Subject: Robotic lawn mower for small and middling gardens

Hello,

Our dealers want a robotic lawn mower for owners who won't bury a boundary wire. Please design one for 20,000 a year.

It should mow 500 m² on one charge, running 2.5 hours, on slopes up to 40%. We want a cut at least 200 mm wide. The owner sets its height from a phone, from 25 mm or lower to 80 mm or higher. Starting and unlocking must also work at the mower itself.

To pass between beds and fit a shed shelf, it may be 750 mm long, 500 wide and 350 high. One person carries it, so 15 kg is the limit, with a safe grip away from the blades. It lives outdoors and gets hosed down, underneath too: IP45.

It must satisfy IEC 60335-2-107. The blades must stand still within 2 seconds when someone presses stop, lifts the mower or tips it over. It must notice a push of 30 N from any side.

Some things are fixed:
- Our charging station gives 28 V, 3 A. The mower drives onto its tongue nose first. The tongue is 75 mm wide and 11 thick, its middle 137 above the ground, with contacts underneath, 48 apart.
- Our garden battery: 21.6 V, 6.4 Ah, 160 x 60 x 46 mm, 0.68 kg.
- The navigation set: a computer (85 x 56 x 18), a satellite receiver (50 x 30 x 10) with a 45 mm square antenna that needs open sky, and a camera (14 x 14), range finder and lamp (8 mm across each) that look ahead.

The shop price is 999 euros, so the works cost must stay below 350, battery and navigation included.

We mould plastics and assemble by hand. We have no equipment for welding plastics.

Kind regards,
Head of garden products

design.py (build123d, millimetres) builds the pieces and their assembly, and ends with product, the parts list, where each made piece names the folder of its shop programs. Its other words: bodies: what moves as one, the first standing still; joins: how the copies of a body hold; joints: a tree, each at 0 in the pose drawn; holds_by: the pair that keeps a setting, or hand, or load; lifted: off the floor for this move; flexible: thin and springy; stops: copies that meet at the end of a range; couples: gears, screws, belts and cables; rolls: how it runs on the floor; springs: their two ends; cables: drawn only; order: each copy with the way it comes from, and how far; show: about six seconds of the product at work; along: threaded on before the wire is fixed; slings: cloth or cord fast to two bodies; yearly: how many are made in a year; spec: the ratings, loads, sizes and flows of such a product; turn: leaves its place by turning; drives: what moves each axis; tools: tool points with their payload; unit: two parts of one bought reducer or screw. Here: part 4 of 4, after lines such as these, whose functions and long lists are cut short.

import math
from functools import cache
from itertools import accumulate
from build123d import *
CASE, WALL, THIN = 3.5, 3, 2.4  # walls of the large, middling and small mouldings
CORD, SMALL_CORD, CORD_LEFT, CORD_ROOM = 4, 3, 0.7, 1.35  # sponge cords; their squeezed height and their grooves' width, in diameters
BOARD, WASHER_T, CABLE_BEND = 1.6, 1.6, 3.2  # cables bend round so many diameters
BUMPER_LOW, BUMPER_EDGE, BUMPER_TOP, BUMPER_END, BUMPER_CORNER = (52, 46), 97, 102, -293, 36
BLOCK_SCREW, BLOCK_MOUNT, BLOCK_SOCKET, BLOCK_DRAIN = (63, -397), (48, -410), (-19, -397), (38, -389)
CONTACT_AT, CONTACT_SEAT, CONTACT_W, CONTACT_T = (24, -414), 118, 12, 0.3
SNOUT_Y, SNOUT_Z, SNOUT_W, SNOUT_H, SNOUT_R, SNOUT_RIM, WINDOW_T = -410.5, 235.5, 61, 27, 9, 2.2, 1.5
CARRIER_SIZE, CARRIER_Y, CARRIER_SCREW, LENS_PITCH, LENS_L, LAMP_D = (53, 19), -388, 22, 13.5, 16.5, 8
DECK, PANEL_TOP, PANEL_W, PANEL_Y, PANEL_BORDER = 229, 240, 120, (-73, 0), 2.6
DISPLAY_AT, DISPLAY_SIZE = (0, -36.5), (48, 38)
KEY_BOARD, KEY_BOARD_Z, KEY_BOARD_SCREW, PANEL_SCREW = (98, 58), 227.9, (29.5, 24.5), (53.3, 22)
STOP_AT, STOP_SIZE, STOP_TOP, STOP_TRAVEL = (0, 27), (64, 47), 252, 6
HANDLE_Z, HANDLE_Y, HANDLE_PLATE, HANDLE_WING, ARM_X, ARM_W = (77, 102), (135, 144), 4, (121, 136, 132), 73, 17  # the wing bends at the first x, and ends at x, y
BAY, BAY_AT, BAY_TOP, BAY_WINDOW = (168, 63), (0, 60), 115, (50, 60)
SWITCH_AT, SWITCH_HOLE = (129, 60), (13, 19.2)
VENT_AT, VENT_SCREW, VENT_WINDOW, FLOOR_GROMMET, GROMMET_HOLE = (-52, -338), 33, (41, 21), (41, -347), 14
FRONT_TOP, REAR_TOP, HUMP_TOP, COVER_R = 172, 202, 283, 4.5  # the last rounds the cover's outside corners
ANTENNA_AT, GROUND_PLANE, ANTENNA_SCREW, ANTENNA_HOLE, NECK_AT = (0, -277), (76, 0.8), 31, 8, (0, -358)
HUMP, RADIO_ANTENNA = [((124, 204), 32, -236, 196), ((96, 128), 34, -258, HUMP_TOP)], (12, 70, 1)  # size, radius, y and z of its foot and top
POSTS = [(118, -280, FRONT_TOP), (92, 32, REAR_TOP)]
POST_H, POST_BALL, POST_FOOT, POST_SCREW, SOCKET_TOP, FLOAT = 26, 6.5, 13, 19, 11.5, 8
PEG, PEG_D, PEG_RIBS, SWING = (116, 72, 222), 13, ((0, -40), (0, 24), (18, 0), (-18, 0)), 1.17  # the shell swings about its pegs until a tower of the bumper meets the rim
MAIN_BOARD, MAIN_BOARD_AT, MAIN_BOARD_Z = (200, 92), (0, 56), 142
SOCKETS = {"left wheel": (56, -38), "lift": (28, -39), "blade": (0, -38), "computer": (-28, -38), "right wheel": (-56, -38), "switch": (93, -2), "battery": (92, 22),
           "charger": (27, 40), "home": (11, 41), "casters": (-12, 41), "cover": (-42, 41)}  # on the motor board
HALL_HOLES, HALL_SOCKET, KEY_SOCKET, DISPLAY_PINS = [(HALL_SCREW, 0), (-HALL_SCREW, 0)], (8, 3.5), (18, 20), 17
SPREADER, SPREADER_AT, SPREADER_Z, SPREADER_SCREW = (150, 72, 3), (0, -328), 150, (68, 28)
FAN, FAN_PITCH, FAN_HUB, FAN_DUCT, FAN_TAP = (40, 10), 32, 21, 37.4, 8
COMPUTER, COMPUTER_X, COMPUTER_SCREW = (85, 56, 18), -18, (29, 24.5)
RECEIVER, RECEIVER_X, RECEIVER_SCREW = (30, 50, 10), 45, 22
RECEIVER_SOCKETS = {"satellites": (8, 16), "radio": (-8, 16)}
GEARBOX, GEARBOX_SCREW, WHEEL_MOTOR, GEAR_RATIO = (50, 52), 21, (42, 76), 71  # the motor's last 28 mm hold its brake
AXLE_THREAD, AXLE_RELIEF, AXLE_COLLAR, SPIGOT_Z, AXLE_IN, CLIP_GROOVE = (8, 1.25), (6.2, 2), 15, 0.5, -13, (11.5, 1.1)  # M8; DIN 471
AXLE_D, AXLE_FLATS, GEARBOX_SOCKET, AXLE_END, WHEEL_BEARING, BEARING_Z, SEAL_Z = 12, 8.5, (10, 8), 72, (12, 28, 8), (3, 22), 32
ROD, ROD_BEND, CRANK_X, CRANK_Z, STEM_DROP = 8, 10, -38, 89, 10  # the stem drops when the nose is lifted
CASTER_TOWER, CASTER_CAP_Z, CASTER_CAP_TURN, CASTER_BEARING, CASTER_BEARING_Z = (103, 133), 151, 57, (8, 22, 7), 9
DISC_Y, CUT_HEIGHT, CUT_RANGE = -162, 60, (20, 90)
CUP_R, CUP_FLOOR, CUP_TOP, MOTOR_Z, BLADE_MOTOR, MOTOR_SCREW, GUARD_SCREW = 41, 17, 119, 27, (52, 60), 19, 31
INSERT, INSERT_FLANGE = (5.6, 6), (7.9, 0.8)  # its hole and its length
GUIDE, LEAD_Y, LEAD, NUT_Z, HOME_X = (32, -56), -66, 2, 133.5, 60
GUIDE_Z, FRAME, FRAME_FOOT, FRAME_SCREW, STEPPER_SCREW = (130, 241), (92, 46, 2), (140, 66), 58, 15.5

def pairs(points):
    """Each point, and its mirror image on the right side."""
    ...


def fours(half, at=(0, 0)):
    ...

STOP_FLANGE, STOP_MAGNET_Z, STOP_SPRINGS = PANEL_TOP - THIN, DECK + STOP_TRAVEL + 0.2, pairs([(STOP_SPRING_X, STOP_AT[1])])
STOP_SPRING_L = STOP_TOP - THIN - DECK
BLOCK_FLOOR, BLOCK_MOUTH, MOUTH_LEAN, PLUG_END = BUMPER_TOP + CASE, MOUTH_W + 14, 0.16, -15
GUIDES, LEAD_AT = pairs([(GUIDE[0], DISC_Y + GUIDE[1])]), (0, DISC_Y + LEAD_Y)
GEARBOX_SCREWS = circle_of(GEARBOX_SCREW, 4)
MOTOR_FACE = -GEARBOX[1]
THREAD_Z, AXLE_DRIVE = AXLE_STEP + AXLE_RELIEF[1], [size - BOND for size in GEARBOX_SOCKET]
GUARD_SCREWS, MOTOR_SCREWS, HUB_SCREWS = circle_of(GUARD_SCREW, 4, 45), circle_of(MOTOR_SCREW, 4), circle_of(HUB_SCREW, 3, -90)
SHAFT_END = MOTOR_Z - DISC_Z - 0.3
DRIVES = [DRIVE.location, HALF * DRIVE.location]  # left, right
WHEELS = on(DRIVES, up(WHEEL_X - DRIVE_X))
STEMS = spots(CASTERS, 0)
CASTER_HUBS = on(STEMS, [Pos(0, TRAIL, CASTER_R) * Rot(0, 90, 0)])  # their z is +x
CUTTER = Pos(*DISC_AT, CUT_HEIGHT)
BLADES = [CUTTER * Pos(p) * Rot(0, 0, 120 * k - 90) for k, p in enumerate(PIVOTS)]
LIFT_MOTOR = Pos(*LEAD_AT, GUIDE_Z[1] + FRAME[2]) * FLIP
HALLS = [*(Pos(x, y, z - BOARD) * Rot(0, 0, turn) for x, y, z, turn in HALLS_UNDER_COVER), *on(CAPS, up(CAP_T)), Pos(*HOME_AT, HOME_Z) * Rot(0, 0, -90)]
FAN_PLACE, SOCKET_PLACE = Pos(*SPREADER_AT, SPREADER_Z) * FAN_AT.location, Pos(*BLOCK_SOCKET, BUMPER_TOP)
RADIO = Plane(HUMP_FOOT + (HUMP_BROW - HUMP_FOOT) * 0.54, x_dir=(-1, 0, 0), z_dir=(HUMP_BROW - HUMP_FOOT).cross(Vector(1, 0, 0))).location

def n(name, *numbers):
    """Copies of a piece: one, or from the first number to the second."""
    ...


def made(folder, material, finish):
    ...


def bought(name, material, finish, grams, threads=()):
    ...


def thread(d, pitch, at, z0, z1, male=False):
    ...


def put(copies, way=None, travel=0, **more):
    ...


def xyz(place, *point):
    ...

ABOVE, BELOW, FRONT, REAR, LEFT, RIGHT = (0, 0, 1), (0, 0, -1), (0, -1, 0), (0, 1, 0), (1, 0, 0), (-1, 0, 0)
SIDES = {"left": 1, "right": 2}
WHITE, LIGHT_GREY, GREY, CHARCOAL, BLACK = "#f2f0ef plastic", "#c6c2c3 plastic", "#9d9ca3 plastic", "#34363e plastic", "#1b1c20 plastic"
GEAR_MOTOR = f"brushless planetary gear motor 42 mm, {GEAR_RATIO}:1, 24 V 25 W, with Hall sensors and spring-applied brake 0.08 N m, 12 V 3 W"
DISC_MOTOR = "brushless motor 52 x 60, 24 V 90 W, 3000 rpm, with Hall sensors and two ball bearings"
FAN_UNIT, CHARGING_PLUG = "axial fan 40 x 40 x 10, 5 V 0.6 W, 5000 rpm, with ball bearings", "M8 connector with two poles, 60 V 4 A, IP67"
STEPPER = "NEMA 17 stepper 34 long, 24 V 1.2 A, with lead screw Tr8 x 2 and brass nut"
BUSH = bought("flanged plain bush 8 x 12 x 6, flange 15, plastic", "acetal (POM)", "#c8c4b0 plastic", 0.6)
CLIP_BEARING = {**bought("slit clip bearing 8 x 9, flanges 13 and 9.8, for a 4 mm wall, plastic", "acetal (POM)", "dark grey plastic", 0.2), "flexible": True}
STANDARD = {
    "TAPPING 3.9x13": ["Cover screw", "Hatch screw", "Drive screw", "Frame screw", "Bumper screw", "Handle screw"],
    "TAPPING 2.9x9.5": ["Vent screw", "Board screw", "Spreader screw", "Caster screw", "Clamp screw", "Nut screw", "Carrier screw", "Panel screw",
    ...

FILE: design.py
def drive_steps(k, out):
    """A wheel drive is built aside, and goes into the tub from its own side. The axle takes its outer bearing first, with a sleeve on the inner ring."""
    back, bearing = [-v for v in out], lambda j: [f"Axle bearing 2RS {ring}-{j}" for ring in ("outer", "inner")]
    return [{"group": f"axle {k}", "steps": [put(f"Axle-{k}"), put(bearing(2 * k), back, 55)]}, {"group": f"drive {k}", "steps": [
        put(f"Drive housing-{k}"), put(bearing(2 * k - 1), back, 15), put(f"@axle {k}", out, 60), put(f"Circlip-{k}", back, 20), put(f"Axle seal-{k}", out, 45),
        put([f"{name}-{k}" for name in ("Gearbox", "Planet carrier", "Sun gear", "Wheel motor", "Wheel rotor")], back, 20),
        put(n("Gearbox washer", 4 * k - 3, 4 * k), out, 45), put(n("Gearbox screw", 4 * k - 3, 4 * k), out, 45), put(f"O-ring-{k}", back, 135)]},
        put(f"@drive {k}", out, 150), put(n("Drive screw", 4 * k - 3, 4 * k), out, 20)]


def wheel_steps(k, out):
    return [{"group": f"wheel {k}", "steps": [put(f"Wheel hub-{k}"), put(f"Wheel-{k}", out, 30), put(f"Tyre-{k}", in_place="poured")]},  # each is injection-moulded onto the one before
            put(f"@wheel {k}", out, 45), put(f"Wheel washer-{k}", out, 20), put(f"Wheel nut-{k}", out, 20), put(f"Wheel cover-{k}", out, 20)]


def caster_steps(k):
    bearing = lambda j: [f"Caster bearing 2RS {ring}-{j}" for ring in ("outer", "inner")]
    return [{"group": f"caster wheel {k}", "steps": [
        put(f"Caster half-{2 * k - 1}"), put(f"Caster half-{2 * k}", RIGHT, 10), put(n("Caster screw", 6 * k - 5, 6 * k - 3), LEFT, 30), put(n("Caster screw", 6 * k - 2, 6 * k), RIGHT, 30),
        put(bearing(2 * k - 1), LEFT, 15), put(bearing(2 * k), RIGHT, 15)]},
        {"group": f"caster {k}", "steps": [put(f"Caster stem-{k}"), put(f"Cross pin-{2 * k - 1}", FRONT, 15), put(f"Cross pin-{2 * k}", LEFT, 15), put(f"Thrust washer-{k}", ABOVE, 50),
                                           put(f"@caster wheel {k}", LEFT, 45), put(f"Stem washer-{k}", LEFT, 10), put(f"Stem screw-{k}", LEFT, 20)]},
        put(f"Caster clip bearing-{k}", BELOW, 15), put(f"Caster bush-{k}", ABOVE, 40), put(f"Cap O-ring-{k}", ABOVE, 40), put(f"@caster {k}", BELOW, 60),
        put(f"Stem washer-{k + 2}", ABOVE, 20), put(f"Ring magnet-{k}", ABOVE, 20), put(f"Stem screw-{k + 2}", ABOVE, 25),
        put(f"Caster cap-{k}", ABOVE, 35), put(f"Hall board-{k + 4}", ABOVE, 15), put(n("Cap screw", 2 * k - 1, 2 * k), ABOVE, 20)]


def lead(d, *corners, finish="black"):
    """A cable along corners (x, y, z), which are rounded. Each lies on the chassis, unless a body's name goes before it."""
    corners = [(p[0], Vector(p[1:])) if isinstance(p[0], str) else ("chassis", Vector(p)) for p in corners]
    ways = [(b - a).normalized() for (_, a), (_, b) in zip(corners, corners[1:])]
    through = [(*corners[0], ways[0])]
    for (body, spot), a, b in zip(corners[1:], ways, ways[1:]):
        reach = CABLE_BEND * d * math.tan(math.radians(a.get_angle(b)) / 2)
        through += [(body, spot - a * reach, a), (body, spot + b * reach, b)] if reach > 0.5 else [(body, spot, a)]
    through.append((*corners[-1], ways[-1]))
    return {"d": d, "finish": finish + " rubber", "through": [[body, [round(v, 2) for v in spot], [round(v, 3) for v in way]] for body, spot, way in through]}


def plug(name, z=178, beside=0):
    """The last two corners of a cable that comes down from height z onto a socket of the motor board."""
    x, y = SOCKETS[name]
    return [(x + beside, MAIN_BOARD_AT[1] + y, height) for height in (z, MAIN_BOARD_Z + BOARD)]


def from_hall(k, run=18):
    """The first two corners of a Hall board's lead."""
    return [tuple(xyz(HALLS[k - 1], HALL_SOCKET[0], HALL_SOCKET[1] + y, BOARD + 1.4)) for y in (0, run)]


def from_snout(x, d):
    """A lead from the snout, down through the cover, and in a loop to the computer."""
    z, end = 180 + x / 4, SPREADER_Z + SPREADER[2] + 11
    return lead(d, (x, CARRIER_Y - THIN, SNOUT_Z), (x, -372, SNOUT_Z), (x / 3, NECK_AT[1], 220), (x / 3, NECK_AT[1], z), (x / 3, -296, z), (-60, -296, z), (-58, -353, z),
                (x / 2 - 26, -353, z), (x / 2 - 26, -353, end))


def from_cover(k, d, *start, finish="black"):
    """One of the five leads that lie one above the other in a loop, and end in the cover's plug. start: its corners up to the loop."""
    z = 170 + 3.5 * k
    return lead(d, *(p if len(p) > 2 else (*p, z) for p in start), (-100, -40, z), (-100, MAIN_BOARD_AT[1] + SOCKETS["cover"][1], z), *plug("cover", z, 4.4 * (k - 2)), finish=finish)


def on_module(x, y, high):
    return SPREADER_AT[0] + x, SPREADER_AT[1] + y, SPREADER_Z + SPREADER[2] + high


def to_computer(y, z):
    """The last two corners of a cable that comes down from height z onto a socket at the computer's end."""
    *at, top = on_module(COMPUTER_X + COMPUTER[0] / 2 - 6, y, COMPUTER[2])
    return [(*at, z), (*at, top)]


def to_receiver(z, x=0, y=0):
    *at, top = on_module(RECEIVER_X + x, y, RECEIVER[2])
    return [(*at, z), (*at, top)]


product = {
    "name": "Robotic lawn mower",
    "yearly": 20000,
    "pieces": {
        "Shell": made("shell", "ASA", WHITE), "Slot liner": made("slot_liner", "ASA", WHITE), "Trim": made("trim", "ASA", LIGHT_GREY), "Bumper": made("bumper", "ASA", GREY),
        "Dome": made("dome", "PC", BLACK), "Sensor carrier": made("sensor_carrier", "ABS", BLACK),
        "Snout window": made("snout_window", "PC", "#202126 plastic"), "Display window": made("display_window", "PC", "#2a2b30 plastic"),  # both are tinted and let light through
        "Light seal": made("light_seal", "foam", "black foam"),
        "Panel": made("panel", "ASA", CHARCOAL), "Keypad": made("keypad", "TPE", BLACK),
        "Key board": made("key_board", "FR4", "green plastic"), "Motor board": made("motor_board", "FR4", "green plastic"), "Hall board": made("hall_board", "FR4", "green plastic"),
        "Stop button": made("stop_button", "ASA", "#e8232d plastic"), "Stop spring": made("stop_spring", "stainless steel 304", "stainless steel"),
        "Charging base": made("charging_base", "ASA", BLACK), "Charging hood": made("charging_hood", "ASA", BLACK),
        "Charging contact": {**made("charging_contact", "phosphor bronze", "nickel"), "flexible": True},
        "Post": made("post", "rubber EPDM", "black rubber"), "Post stud": made("post_stud", "stainless steel 303", "stainless steel"),
        "Post cap": made("post_cap", "ASA", BLACK), "Post socket": made("post_socket", "acetal (POM)", LIGHT_GREY),
        "Tub": made("tub", "PP-GF30", BLACK), "Cover": made("cover", "PC-ABS", BLACK), "Hatch": made("hatch", "PP-GF30", BLACK), "Handle": made("handle", "PA6-GF30", BLACK),
        "Battery pad": made("battery_pad", "foam", "dark grey foam"), "Vent cover": made("vent_cover", "ASA", BLACK), "Heat spreader": made("heat_spreader", "aluminium 6063-T6", "aluminium"),
        "Ground plane": made("ground_plane", "galvanised steel DX51D", "zinc steel"),
        "Drive housing": made("drive_housing", "PA6-GF30", BLACK), "Axle": {**made("axle", "stainless steel 303", "stainless steel"), "threads": [thread(*AXLE_THREAD, (0, 0), THREAD_Z, AXLE_END, True)]},
        "Wheel hub": made("wheel_hub", "sintered stainless steel", "stainless steel"),
        "Wheel": made("wheel", "PC-ABS", CHARCOAL), "Tyre": made("tyre", "TPE", "#2b2d34 rubber"), "Wheel cover": made("wheel_cover", "ASA", "#3c3f4a plastic"),
        "Caster stem": made("caster_stem", "stainless steel 304", "stainless steel"), "Caster half": made("caster_half", "PP-GF30", BLACK), "Caster cap": made("caster_cap", "acetal (POM)", BLACK),
        "Motor cup": made("motor_cup", "PA6-GF30", BLACK), "Guard": made("guard", "PP-GF30", BLACK), "Bellows": made("bellows", "rubber EPDM", "black rubber"),
        "Clamp ring": made("clamp_ring", "PP-GF30", BLACK), "Disc hub": made("disc_hub", "aluminium 6061-T6", "aluminium"), "Disc": made("disc", "PA6-GF30", BLACK),
        "Blade": made("blade", "stainless steel 420", "stainless steel"), "Guide rod": made("guide_rod", "stainless steel 303", "stainless steel"),
        "Lift frame": made("lift_frame", "galvanised steel DX51D", "zinc steel"),
        "Gearbox": bought(GEAR_MOTOR, "steel", "blackened steel", 330, [thread(3, 0.5, p, 0, -8) for p in GEARBOX_SCREWS]),
        "Planet carrier": bought(GEAR_MOTOR, "steel", "steel", 170), "Sun gear": bought(GEAR_MOTOR, "steel", "steel", 3),
        "Wheel motor": bought(GEAR_MOTOR, "steel", "aluminium", 380), "Wheel rotor": bought(GEAR_MOTOR, "steel", "steel", 90),
        "Blade motor": bought(DISC_MOTOR, "steel", "aluminium", 470, [thread(4, 0.7, p, 0, -7) for p in MOTOR_SCREWS]),
        "Blade rotor": bought(DISC_MOTOR, "steel", "steel", 180, [thread(4, 0.7, (0, 0), SHAFT_END, SHAFT_END - 12)]),
        "Lift motor": bought(STEPPER, "steel", "blackened steel", 214, [thread(3, 0.5, p, 0, -4.5) for p in fours((STEPPER_SCREW, STEPPER_SCREW))]),
        "Lead screw": bought(STEPPER, "stainless steel 304", "stainless steel", 35), "Lead nut": bought(STEPPER, "brass", "brass", 14),
        "Battery": bought("lithium-ion pack 6S2P 18650, 21.6 V 6.4 Ah, with protection board, fuse and thermistor", "PVC", "#2a5db0 plastic", 680),
        "Main switch": bought("sealed snap-in rocker switch 13 x 19, 30 V 16 A, IP65", "PA6", BLACK, 6),
        "Computer": bought("Linux vision module 85 x 56 on a cooling base, 5 V 8 W, with inertial unit, Wi-Fi and Bluetooth", "aluminium", "aluminium", 110,
                           [thread(3, 0.5, p, 0, 6) for p in fours(COMPUTER_SCREW)]),
        "Receiver": bought("RTK GNSS receiver module with 900 MHz link, 5 V 1 W", "aluminium", "aluminium", 25, [thread(3, 0.5, (0, y), 0, 6) for y in (RECEIVER_SCREW, -RECEIVER_SCREW)]),
        "Antenna": bought("active L1/L2 GNSS patch antenna 45 x 45, self-adhesive, 3.3 V", "ceramic", "#c9a67a plastic", 75),
        "Radio antenna": bought("self-adhesive 900 MHz dipole antenna 70 x 12, with coaxial lead", "PC", BLACK, 3),
        "Fan": bought(FAN_UNIT, "PBT-GF30", BLACK, 10), "Fan rotor": bought(FAN_UNIT, "PBT-GF30", BLACK, 6),
        "Charging socket": bought(f"panel socket of an {CHARGING_PLUG}", "PA6", WHITE, 4, [thread(GROMMET_HOLE, 1, (0, 0), 0, 8.5, True), thread(8, 1, (0, 0), -3, 5)]),
        "Socket nut": bought("lock nut M14 x 1, 17 across flats", "PA6", WHITE, 1, [thread(GROMMET_HOLE, 1, (0, 0), 0, 3)]),
        "Charging plug": bought(f"moulded plug of an {CHARGING_PLUG}", "PA6", WHITE, 4, [thread(8, 1, (0, 0), -3, 3.5, True)]),
        "Camera": bought("camera module 14 x 14 with M12 lens, 2 MP, 3.3 V 0.5 W", "ABS", BLACK, 5), "Range finder": bought("time-of-flight range finder module 8 mm, 3.3 V 0.1 W", "ABS", BLACK, 2),
        "Headlight": bought("LED module with lens 8 mm, 5 V 0.5 W", "PC", "clear", 2), "Display": bought("graphic LCD module 50 x 40, I2C, 3.3 V 0.1 W", "glass", BLACK, 14),
        "Vent membrane": bought("self-adhesive ePTFE vent membrane 47 x 25", "PTFE", "light grey plastic", 0.5),
        **{name: bought(f"ring of closed-cell EPDM sponge cord, {d} mm", "foam", "black foam", grams)
           for name, d, grams in (("Rim seal", CORD, 10), ("Hatch seal", CORD, 3), ("Dome seal", SMALL_CORD, 3), ("Panel seal", SMALL_CORD, 1.3))},
        "Grommet": bought("sealing grommet for a 5 mm cable in a 14 mm hole", "rubber EPDM", "black rubber", 2),
        "Caster bush": BUSH, "Guide bush": BUSH, "Caster clip bearing": CLIP_BEARING, "Guide clip bearing": CLIP_BEARING,
        "Cross pin": bought("spring pin ISO 8752 2 x 12", "stainless steel 304", "stainless steel", 0.2), "Ring magnet": bought("neodymium ring magnet 15 x 4.2 x 3", "steel", "nickel", 3.6),
        "Axle seal": bought("rotary shaft seal 15 x 28 x 7, type A, nbr", "rubber NBR", "black rubber", 7), "Blade seal": bought("rotary shaft seal 12 x 22 x 7, type A, nbr", "rubber NBR", "black rubber", 5),
        "Circlip": {**bought("shaft circlip DIN 471 12 x 1, groove 11.5 x 1.1", "spring steel", "blackened steel", 0.5), "flexible": True},
        **{name: bought("large washer DIN 9021 M4", "stainless steel 304", "stainless steel", 0.8) for name in ("Stem washer", "Hub washer", "Rod washer")},
        "Insert": bought("flanged heat-set insert M4 x 6, knurled, for a 5.6 hole", "brass", "brass", 0.9, [thread(4, 0.7, (0, 0), 0, -INSERT[1])]),
        "Blade screw": bought("mower blade shoulder screw M4, with thread lock", "stainless steel 304", "stainless steel", 1.5, [thread(4, 0.7, (0, 0), 0, -5.5, True)]),
        **{name: {"bought": size} for size, names in STANDARD.items() for name in names},
        "Dome screw": {"bought": "TAPPING 2.9x9.5", "finish": "blackened steel"}},
    # The bellows' top is clamped to the tub and the posts' feet to the cover: each bends between its two bodies
    "bodies": {
        "chassis": ["Tub-1"],
        **{f"{side} wheel": [f"{name}-{k}" for name in ("Axle", "Planet carrier", "Circlip", "Wheel hub", "Wheel", "Tyre", "Wheel cover", "Wheel washer", "Wheel nut")] + n("Axle bearing 2RS inner", 2 * k - 1, 2 * k)
           for side, k in SIDES.items()},
        **{f"{side} rotor": [f"Wheel rotor-{k}", f"Sun gear-{k}"] for side, k in SIDES.items()},
        **{f"{side} stem": [f"Caster stem-{k}", f"Thrust washer-{k}", f"Ring magnet-{k}", *(f"Stem {name}-{j}" for name in ("washer", "screw") for j in (k, k + 2)),
                             *n("Cross pin", 2 * k - 1, 2 * k), *n("Caster bearing 2RS inner", 2 * k - 1, 2 * k)] for side, k in SIDES.items()},
        **{f"{side} caster": n("Caster half", 2 * k - 1, 2 * k) + n("Caster bearing 2RS outer", 2 * k - 1, 2 * k) + n("Caster screw", 6 * k - 5, 6 * k) for side, k in SIDES.items()},
        "carriage": ["Motor cup-1", "Bellows-1", "Home magnet-1", "Blade seal-1", "Blade motor-1", "Guard-1", "Lead nut-1", "Guide bush-1", "Guide clip bearing-1",
                     *n("Motor washer", 1, 4), *n("Motor screw", 1, 4), *n("Guard screw", 1, 4), *n("Nut screw", 1, 2)],
        "lead screw": ["Lead screw-1"], "fan": ["Fan rotor-1"],
        "disc": ["Blade rotor-1", "Disc hub-1", "Hub washer-1", "Hub screw-1", "Disc-1", *n("Disc screw", 1, 3), *n("Insert", 1, 3), *n("Blade screw", 1, 3)],
        **{f"blade {k}": [f"Blade-{k}"] for k in (1, 2, 3)},
        "stop button": ["Stop button-1", *n("Stop magnet", 1, 2)],
        "shell": ["Shell-1", "Slot liner-1", "Trim-1", "Bumper-1", "Charging base-1", "Charging hood-1", "Charging socket-1", "Socket nut-1", "Charging plug-1",
                  *n("Trim screw", 1, 10), *n("Bumper screw", 1, 6), *n("Bump magnet", 1, 2), *n("Post", 1, 4), *n("Post stud", 1, 4), *n("Post socket", 1, 4), *n("Socket screw", 1, 4),
                  *n("Charging contact", 1, 2), *n("Contact screw", 1, 2), *n("Hood screw", 1, 2), *n("Block screw", 1, 2)]},
    "joins": [
        ["Slot liner-1", "Shell-1", "glue"], ["Snout window-1", "Dome-1", "glue"], ["Display window-1", "Panel-1", "glue"], ["Antenna-1", "Ground plane-1", "glue"],
        *([copy, "Panel-1", "glue"] for copy in n("Keypad", 1, 2)), ["Display-1", "Key board-1", "solder"], ["Main switch-1", "Tub-1", "snap"],
        ["Grommet-1", "Tub-1", "snap"], ["Light seal-1", "Snout window-1", "glue"], ["Radio antenna-1", "Cover-1", "glue"],
        ["Blade seal-1", "Motor cup-1", "press"], ["Home magnet-1", "Motor cup-1", "glue"],
        *(join for k in (1, 2, 3, 4) for join in ([f"Post-{k}", f"Post stud-{k}", "overmould"], [f"Post socket-{k}", f"Post stud-{k}", "snap"])),
        *([f"{name}-1", "Sensor carrier-1", "glue"] for name in ("Camera", "Range finder", "Headlight")),
        *([copy, "Tub-1", "press"] for copy in n("Caster bush", 1, 2)), ["Guide bush-1", "Motor cup-1", "press"],
        *([copy, "Disc-1", "press"] for copy in n("Insert", 1, 3)),  # knurled, and melted in
        *([copy, "Tub-1", "snap"] for copy in n("Caster clip bearing", 1, 2)), ["Guide clip bearing-1", "Motor cup-1", "snap"],
        *([f"{name} magnet-{k}", host, "glue"] for name, host in (("Stop", "Stop button-1"), ("Bump", "Trim-1")) for k in (1, 2)),
        *(join for k in (1, 2) for join in ([f"Tyre-{k}", f"Wheel-{k}", "overmould"], [f"Wheel cover-{k}", f"Wheel-{k}", "snap"], [f"Circlip-{k}", f"Axle-{k}", "snap"],
                                            [f"Wheel-{k}", f"Wheel hub-{k}", "overmould"], [f"Axle seal-{k}", f"Drive housing-{k}", "press"],
                                            [f"Axle-{k}", f"Planet carrier-{k}", "glue"])),  # the flats drive; retaining compound keeps them from fretting
        *(join for j, k in ((1, 1), (2, 1), (3, 2), (4, 2)) for join in ([f"Axle bearing 2RS outer-{j}", f"Drive housing-{k}", "press"], [f"Axle bearing 2RS inner-{j}", f"Axle-{k}", "press"],
                                                                          [f"Caster bearing 2RS outer-{j}", f"Caster half-{j}", "press"], [f"Cross pin-{j}", f"Caster stem-{k}", "press"]))],
    "joints": [
        *(joint for side, k in SIDES.items() for joint in (
            {"name": f"{side} wheel", "type": "hinge", "on": "chassis", "moves": f"{side} wheel", "at": xyz(WHEELS[k - 1]), "axis": LEFT},
            {"name": f"{side} rotor", "type": "hinge", "on": "chassis", "moves": f"{side} rotor", "at": xyz(DRIVES[k - 1], 0, 0, MOTOR_FACE), "axis": LEFT},
            {"name": f"{side} swivel", "type": "turn-slide", "on": "chassis", "moves": f"{side} stem", "at": xyz(STEMS[k - 1], 0, 0, CASTER_TOWER[0]), "axis": ABOVE,
             "range": {"slide": [-STEM_DROP, 0]}, "lifted": True, "holds_by": "load"},  # the mower's weight keeps the thrust washer up against the lower bearing's flange
            {"name": f"{side} caster", "type": "hinge", "on": f"{side} stem", "moves": f"{side} caster", "at": xyz(CASTER_HUBS[k - 1]), "axis": LEFT})),
        {"name": "cutting height", "type": "slide", "on": "chassis", "moves": "carriage", "at": xyz(CUTTER, 0, LEAD_Y, NUT_Z), "axis": ABOVE, "range": [z - CUT_HEIGHT for z in CUT_RANGE]},
        {"name": "lead screw", "type": "hinge", "on": "chassis", "moves": "lead screw", "at": xyz(LIFT_MOTOR), "axis": ABOVE},
        {"name": "fan", "type": "hinge", "on": "chassis", "moves": "fan", "at": xyz(FAN_PLACE), "axis": LEFT},
        {"name": "disc", "type": "hinge", "on": "carriage", "moves": "disc", "at": xyz(CUTTER, 0, 0, MOTOR_Z), "axis": ABOVE},
        *({"name": f"blade {k}", "type": "hinge", "on": "disc", "moves": f"blade {k}", "at": xyz(place), "axis": ABOVE} for k, place in enumerate(BLADES, 1)),
        {"name": "stop", "type": "slide", "on": "chassis", "moves": "stop button", "at": [*STOP_AT, PANEL_TOP], "axis": ABOVE, "range": [-STOP_TRAVEL, 0]},
        # Sideways the shell swings about its pegs: 8 mm each way at the casters, less toward the wheels
        {"name": "bump", "type": "turn-slide", "on": "chassis", "moves": "shell", "at": [0, *PEG[1:]], "axis": REAR, "about": ABOVE, "range": {"slide": [-FLOAT, FLOAT], "turn": [-SWING, SWING]}}],

    "stops": [{"joint": "stop", "at": -STOP_TRAVEL, "between": ["Stop button-1", "Cover-1"]}, {"joint": "stop", "at": 0, "between": ["Stop button-1", "Panel-1"]},
              *({"joint": "bump.slide", "at": at, "between": ["Trim-1", "Cover-1"]} for at in (-FLOAT, FLOAT)),
              *({"joint": "bump.turn", "at": at, "between": ["Bumper-1", "Tub-1"]} for at in (-SWING, SWING)),
              *({"joint": f"{side} swivel.slide", "at": at, "between": between} for side, k in SIDES.items()
                for at, between in ((0, [f"Thrust washer-{k}", f"Caster clip bearing-{k}"]), (-STEM_DROP, [f"Stem washer-{k + 2}", f"Caster bush-{k}"])))],
    "couples": [*({"follows": f"{side} rotor", "drive": f"{side} wheel", "ratio": GEAR_RATIO, "between": [f"Sun gear-{k}", f"Planet carrier-{k}"], "unit": True} for side, k in SIDES.items()),
                {"follows": "lead screw", "drive": "cutting height", "ratio": -360 / LEAD, "between": ["Lead screw-1", "Lead nut-1"], "unit": True}],
    "springs": [{"copy": f"Stop spring-{k}", "from": ["chassis", [*p, DECK]], "to": ["stop button", [*p, DECK + STOP_SPRING_L]]} for k, p in enumerate(STOP_SPRINGS, 1)]
    + [{"copy": f"Post-{k}", "from": ["chassis", [x, y, z]], "to": ["shell", [x, y, z + POST_H]]} for k, (x, y, z) in enumerate(pairs(POSTS), 1)],  # they bend, 7 N a mm in all
    "slings": [["Bellows-1", "carriage", "chassis"]],
    "rolls": {"along": FRONT, "wheels": [*([f"{side} wheel", f"Tyre-{k}"] for side, k in SIDES.items()), *([f"{side} caster", *n("Caster half", 2 * k - 1, 2 * k)] for side, k in SIDES.items())]},
    "drives": [*({"joint": f"{side} wheel", "by": [f"Wheel motor-{k}", f"Wheel rotor-{k}"], "rated": 3.5, "peak": 7, "speed": 240, "brake": True} for side, k in SIDES.items()),
               {"joint": "disc", "by": ["Blade motor-1", "Blade rotor-1"], "rated": 0.28, "peak": 0.35, "speed": 18000, "brake": False},
               {"joint": "cutting height", "by": ["Lift motor-1", "Lead screw-1"], "rated": 80, "peak": 160, "speed": 4, "brake": False}],
    "tools": [{"on": "Disc-1", "at": xyz(CUTTER), "payload_kg": 0}],
    # Supply. Battery 21.6 V (25.2 full), 10 A fuse, through the main switch. The station's 28 V 3 A feeds a step-down charger, which needs no firmware: 2.7 A, then 25.2 V.
    #   21.6 V, behind a transistor that the station or the main switch turns on, and that the microcontroller holds on until the pack is low: the converters.
    #   21.6 V, behind a transistor that the stop latch turns off: three MOSFET bridges (wheel motors 2.5 A peak each, blade motor 6 A), a stepper driver of 2 A (lift motor), and a chopper for the wheels' brakes: 12 V opens them, 8.5 V keeps them open at 1.5 W each.
    #   12 V 0.1 A: the bridges' gate drivers.
    #   5 V 3 A, stepped down on the motor board: computer, and through it receiver, fan and headlight; buzzer; the motors' Hall sensors.
    #   3.3 V 0.3 A, from the 5 V: microcontroller, tilt sensor, key board and display, Hall boards. Camera and range finder hang on the computer, both antennas on the receiver.
    # Each motor has one cable to its own plug, with its phases and Hall sensors, and for a wheel motor its brake. The bridges short the windings; the wheels' brakes close by their springs when the rail is cut.
    # Each Hall board has a three-core lead to an input: two for bump, two for lift, one for the cutter's home.
    # The two under the stop button (pressed, or a magnet or any core lost) and the tilt sensor clear a latch, past the microcontroller. It cuts the motors' rail
    # and brakes all three bridges, until the start key is pressed.
    # No plug fits another's socket, but for those of the two wheels. All leads from the cover have loops, so that it stands 120 mm above the tub while they are plugged.
    "cables": [
        lead(5, (*BAY_WINDOW, BAY_TOP - 8), (*BAY_WINDOW, 132), (0, 40, 132), (-4, 79, 126), (126, 76, 126), (126, 78, 178), *plug("battery"), finish="red"),  # its loop lets the pack out to be unplugged
        lead(4, (*SWITCH_AT, 84), (*SWITCH_AT, 178), *plug("switch"), finish="red"),
        *(lead(2, ("shell", x, CONTACT_AT[1] - 4, CONTACT_SEAT + 1.4), ("shell", x / 2, CONTACT_AT[1] - 2, 124), ("shell", x / 8 - 8, -405, 123),
               *(("shell", x / 12 + BLOCK_SOCKET[0], BLOCK_SOCKET[1], z) for z in (121, BUMPER_TOP + 9)), finish=colour) for x, colour in ((CONTACT_AT[0], "red"), (-CONTACT_AT[0], "black"))),
        # Its grommet is threaded on before the inner plug is crimped, and that plug passes the 14 mm hole. The outer plug is screwed in last.
        lead(5, ("shell", *BLOCK_SOCKET, BUMPER_TOP + PLUG_END), ("shell", *BLOCK_SOCKET, 70), (*FLOOR_GROMMET, 70), (*FLOOR_GROMMET, 128.5), (48, -290, 128.5), (86, -262, 141), (86, -215, 146),
             (86, -110, 146), (104, -60, 146), (96, -10, 176), (72, 44, 176), (27, 60, 176), *plug("charger", 176), finish="white"),
        *(lead(5, (side * 54, -6, 132), (side * 54, -20, 178), *plug(f"{name} wheel")) for name, side in (("left", 1), ("right", -1))),
        lead(5, ("carriage", 0, DISC_Y - 8, 147), ("carriage", 0, DISC_Y - 8, 177), ("carriage", 0, DISC_Y + 58, 177), (36, -66, 174), (0, -30, 174), *plug("blade", 174)),
        lead(4, (0, LEAD_AT[1] - 21, 269), (0, -266, 269), (14, -266, 192), (77, -266, 150), (77, -60, 150), (28, -25, 166), *plug("lift", 166)),
        lead(4, *to_computer(17, 192)[::-1], (10, -276, 192), (-77, -276, 150), (-77, -60, 150), (-28, -25, 166), *plug("computer", 166)),
        lead(3, *to_receiver(188)[::-1], *to_computer(0, 188)),
        lead(2, tuple(xyz(FAN_PLACE, -12, FAN[0] / 2, FAN[1] / 2)), (80, -340, 161), (60, -345, 184), *to_computer(-17, 184), finish="red"),
        lead(2.5, (*ANTENNA_AT, HUMP_TOP + GROUND_PLANE[1]), (*ANTENNA_AT, 262), (34, -296, 262), (34, -296, 240), (-40, -296, 236), (-40, -296, 208), (53, -296, 204),
             *to_receiver(185, *RECEIVER_SOCKETS["satellites"])),
        lead(2, tuple(xyz(RADIO, 0, 0, RADIO_ANTENNA[2])), (0, -308, 238), (0, -306, 266), (-28, -306, 266), (-34, -308, 214), *to_receiver(214, *RECEIVER_SOCKETS["radio"])),
        from_snout(0, 3), from_snout(LENS_PITCH, 2), from_snout(-LENS_PITCH, 2),
        from_cover(0, 2.5, *from_hall(2, 20), (-100, -180, 166)),
        from_cover(1, 2.5, *from_hall(4, 13), (-8, 1.5, 196), (-42, -40)),
        from_cover(2, 2.5, *from_hall(3), (8, 57.5, 200), (-4, -20, 190), (-24, -40)),
        from_cover(3, 2.5, *from_hall(1, 20), (100, -180, 166), (100, -120), (100, -40)),
        from_cover(4, 4, (KEY_SOCKET[0], DISPLAY_AT[1] + KEY_SOCKET[1], KEY_BOARD_Z), (KEY_SOCKET[0], DISPLAY_AT[1] + KEY_SOCKET[1], 200), (0, -40), finish="grey"),
        lead(2.5, *from_hall(5), (90, -270, 154), (89, -60, 154), (42, -20, 166), (42, 40, 170), (-9, 70, 170), *plug("casters", 170, 3)),
        lead(2.5, *from_hall(6), (-90, -270, 154), (-89, -60, 154), (-84, -20, 166), (-84, 50, 166), (-15, 70, 166), *plug("casters", 166, -3)),
        lead(2.5, *from_hall(7, 16), (70, -110, 150), (14, -40, 166), *plug("home", 166))],
    "order": [
        put("Tub-1"), put("Grommet-1", BELOW, 10), put("Main switch-1", BELOW, 25), put("Vent membrane-1", BELOW, 10), put("Vent cover-1", BELOW, 10), put(n("Vent screw", 1, 2), BELOW, 15),
        *drive_steps(1, LEFT), *drive_steps(2, RIGHT),
        put("Hall board-7", ABOVE, 30), put(n("Hall screw", 9, 10), ABOVE, 35),
        {"group": "cup", "steps": [
            put("Motor cup-1"), put("Guide clip bearing-1", BELOW, 15), put("Guide bush-1", ABOVE, 15), put("Home magnet-1", BELOW, 10), put("Blade seal-1", ABOVE, 110),
            put(["Blade motor-1", "Blade rotor-1"], ABOVE, 125), put(n("Motor washer", 1, 4), BELOW, 10), put(n("Motor screw", 1, 4), BELOW, 20),
            put("Lead nut-1", ABOVE, 25), put(n("Nut screw", 1, 2), ABOVE, 25)]},
        {"group": "lift", "steps": [
            put("Lift frame-1"), put(["Lift motor-1", "Lead screw-1"], ABOVE, 105), put(n("Stepper screw", 1, 4), BELOW, 10),
            put(n("Guide rod", 1, 2), BELOW, 15), put(n("Rod washer", 1, 2), ABOVE, 10), put(n("Rod screw", 1, 2), ABOVE, 15),
            put("@cup", BELOW, 100)]},  # the lift motor, run from a test lead, draws the nut onto its screw
        put("@lift", ABOVE, 100), put(n("Frame screw", 1, 2), ABOVE, 30),
        put("Bellows-1", BELOW, 60), put("Clamp ring-1", BELOW, 65), put(n("Clamp screw", 1, 6), BELOW, 60), put("Guard-1", BELOW, 20), put(n("Guard screw", 1, 4), BELOW, 20),
        *caster_steps(1), *caster_steps(2),
        put("Motor board-1", ABOVE, 25), put(n("Board screw", 1, 7), ABOVE, 25),
        {"group": "computer", "steps": [put("Heat spreader-1"), put(["Computer-1", "Receiver-1"], ABOVE, 10), put(n("Module screw", 1, 6), BELOW, 30),
                                        put(["Fan-1", "Fan rotor-1"], LEFT, 10), put(n("Fan screw", 1, 2), LEFT, 20)]},
        put("@computer", ABOVE, 60), put(n("Spreader screw", 1, 4), ABOVE, 30),
        {"group": "dome", "steps": [
            put("Dome-1"), {"group": "sensors", "steps": [put("Sensor carrier-1"), put(["Camera-1", "Range finder-1", "Headlight-1"], FRONT, 15)]},
            put("@sensors", FRONT, 25), put(n("Carrier screw", 1, 2), FRONT, 30),
            {"group": "window", "steps": [put("Snout window-1"), put("Light seal-1", REAR, 10)]}, put("@window", FRONT, 10)]},
        {"group": "button", "steps": [put("Stop button-1"), put(n("Stop magnet", 1, 2), BELOW, 10)]},
        {"group": "panel", "steps": [
            put("Panel-1"), put("Display window-1", ABOVE, 10), put(n("Keypad", 1, 2), BELOW, 15),
            {"group": "key board", "steps": [put("Key board-1"), put("Display-1", ABOVE, 10)]}, put("@key board", BELOW, 15), put(n("Key board screw", 1, 4), BELOW, 15)]},
        *({"group": f"post {k}", "steps": [put(f"Post stud-{k}"), put(f"Post-{k}", BELOW, 20)]} for k in (1, 2, 3, 4)),  # vulcanised onto the stud
        {"group": "cover", "steps": [
            put("Cover-1"), put(n("Hall board", 1, 4), BELOW, 70), put(n("Hall screw", 1, 8), BELOW, 70), put("Radio antenna-1", path=[[0, 10, 0], [0, 0, -125]]),
            put("Ground plane-1", ABOVE, 10), put(n("Antenna screw", 1, 2), ABOVE, 10), put("Antenna-1", ABOVE, 10),
            put("Dome seal-1", ABOVE, 95), put("@dome", ABOVE, 110), put(n("Dome screw", 1, 9), ABOVE, 15),
            put("Panel seal-1", ABOVE, 10), put(n("Stop spring", 1, 2), ABOVE, 20), put("@button", ABOVE, 25), put("@panel", ABOVE, 30), put(n("Panel screw", 1, 4), BELOW, 80),
            *(put(f"@post {k}", ABOVE, 10) for k in (1, 2, 3, 4)), put(n("Post cap", 1, 4), ABOVE, 40), put(n("Post screw", 1, 8), ABOVE, 15)]},
        put("Rim seal-1", ABOVE, 120), put("@cover", ABOVE, 125), put(n("Cover screw", 1, 16), ABOVE, 20), put("Handle-1", REAR, 20), put(n("Handle screw", 1, 4), REAR, 40),
        put("Battery-1", BELOW, 60), put("Hatch seal-1", BELOW, 15), {"group": "hatch", "steps": [put("Hatch-1"), put(n("Battery pad", 1, 2), ABOVE, 10)]},
        put("@hatch", BELOW, 15), put(n("Hatch screw", 1, 5), BELOW, 20),
        *wheel_steps(1, LEFT), *wheel_steps(2, RIGHT),
        put("Disc hub-1", BELOW, 20), put("Hub washer-1", BELOW, 10), put("Hub screw-1", BELOW, 15),
        {"group": "disc", "steps": [put("Disc-1"), put(n("Insert", 1, 3), BELOW, 10), put(n("Blade", 1, 3), BELOW, 10), put(n("Blade screw", 1, 3), BELOW, 10)]},
        put("@disc", BELOW, 15), put(n("Disc screw", 1, 3), BELOW, 15),
        {"group": "charging block", "steps": [
            put("Charging base-1"), put("Charging socket-1", BELOW, 15), put("Socket nut-1", ABOVE, 15), put(n("Charging contact", 1, 2), ABOVE, 10), put(n("Contact screw", 1, 2), ABOVE, 15),
            put("Charging hood-1", ABOVE, 35), put(n("Hood screw", 1, 2), BELOW, 15)]},
        {"group": "bumper", "steps": [put("Bumper-1"), put("@charging block", ABOVE, 55), put(n("Block screw", 1, 2), BELOW, 20)]},
        {"group": "trim", "steps": [put("Trim-1"), put(n("Bump magnet", 1, 2), BELOW, 10)]},
        {"group": "shell", "steps": [put("Shell-1"), put("Slot liner-1", REAR, 20), put("@trim", ABOVE, 50), put(n("Trim screw", 1, 10), BELOW, 15),
                                     put(n("Post socket", 1, 4), BELOW, 15), put(n("Socket screw", 1, 4), BELOW, 25)]},
        put("@shell", path=[[0, 0, 14], [0, -7, 0], [0, 0, 270]]), put("@bumper", BELOW, 145), put(n("Bumper screw", 1, 6), BELOW, 100), put("Charging plug-1", BELOW, 15)],
    "show": [{"move": {"cutting height": -35, "disc": -720}, "seconds": 1.5}, {"move": {"roll": 500, "disc": -3600}, "seconds": 2.5, "steady": True},
             {"move": {"bump.slide": FLOAT}, "seconds": 0.3}, {"move": {"bump.slide": 0, "roll": 300, "left swivel.turn": 180, "right swivel.turn": 180, "disc": -4680}, "seconds": 1.2},
             {"move": {"stop": -STOP_TRAVEL, "cutting height": 25}, "seconds": 1}],
    "spec": {"size": [451, 657, 317], "grams": 13000, "volts": 21.6, "watts": 55, "ip": 45, "run_hours": 2.5,
             "loads": [{"on": "Handle-1", "newtons": 250, "way": ABOVE, "at": [0, sum(HANDLE_Y) / 2, HANDLE_Z[0]]},  # it is carried by the handle and the snout, or hangs from the handle
                       {"on": "Handle-1", "newtons": 250, "way": REAR, "at": [0, HANDLE_Y[0], sum(HANDLE_Z) / 2]},
                       {"on": "Dome-1", "newtons": 200, "way": ABOVE, "at": [0, SNOUT_Y + 10, SNOUT_Z - SNOUT_H / 2]},
                       {"joint": "stop", "newtons": 100}, *({"joint": f"{side} wheel", "newton_metres": 7} for side in SIDES)]}}
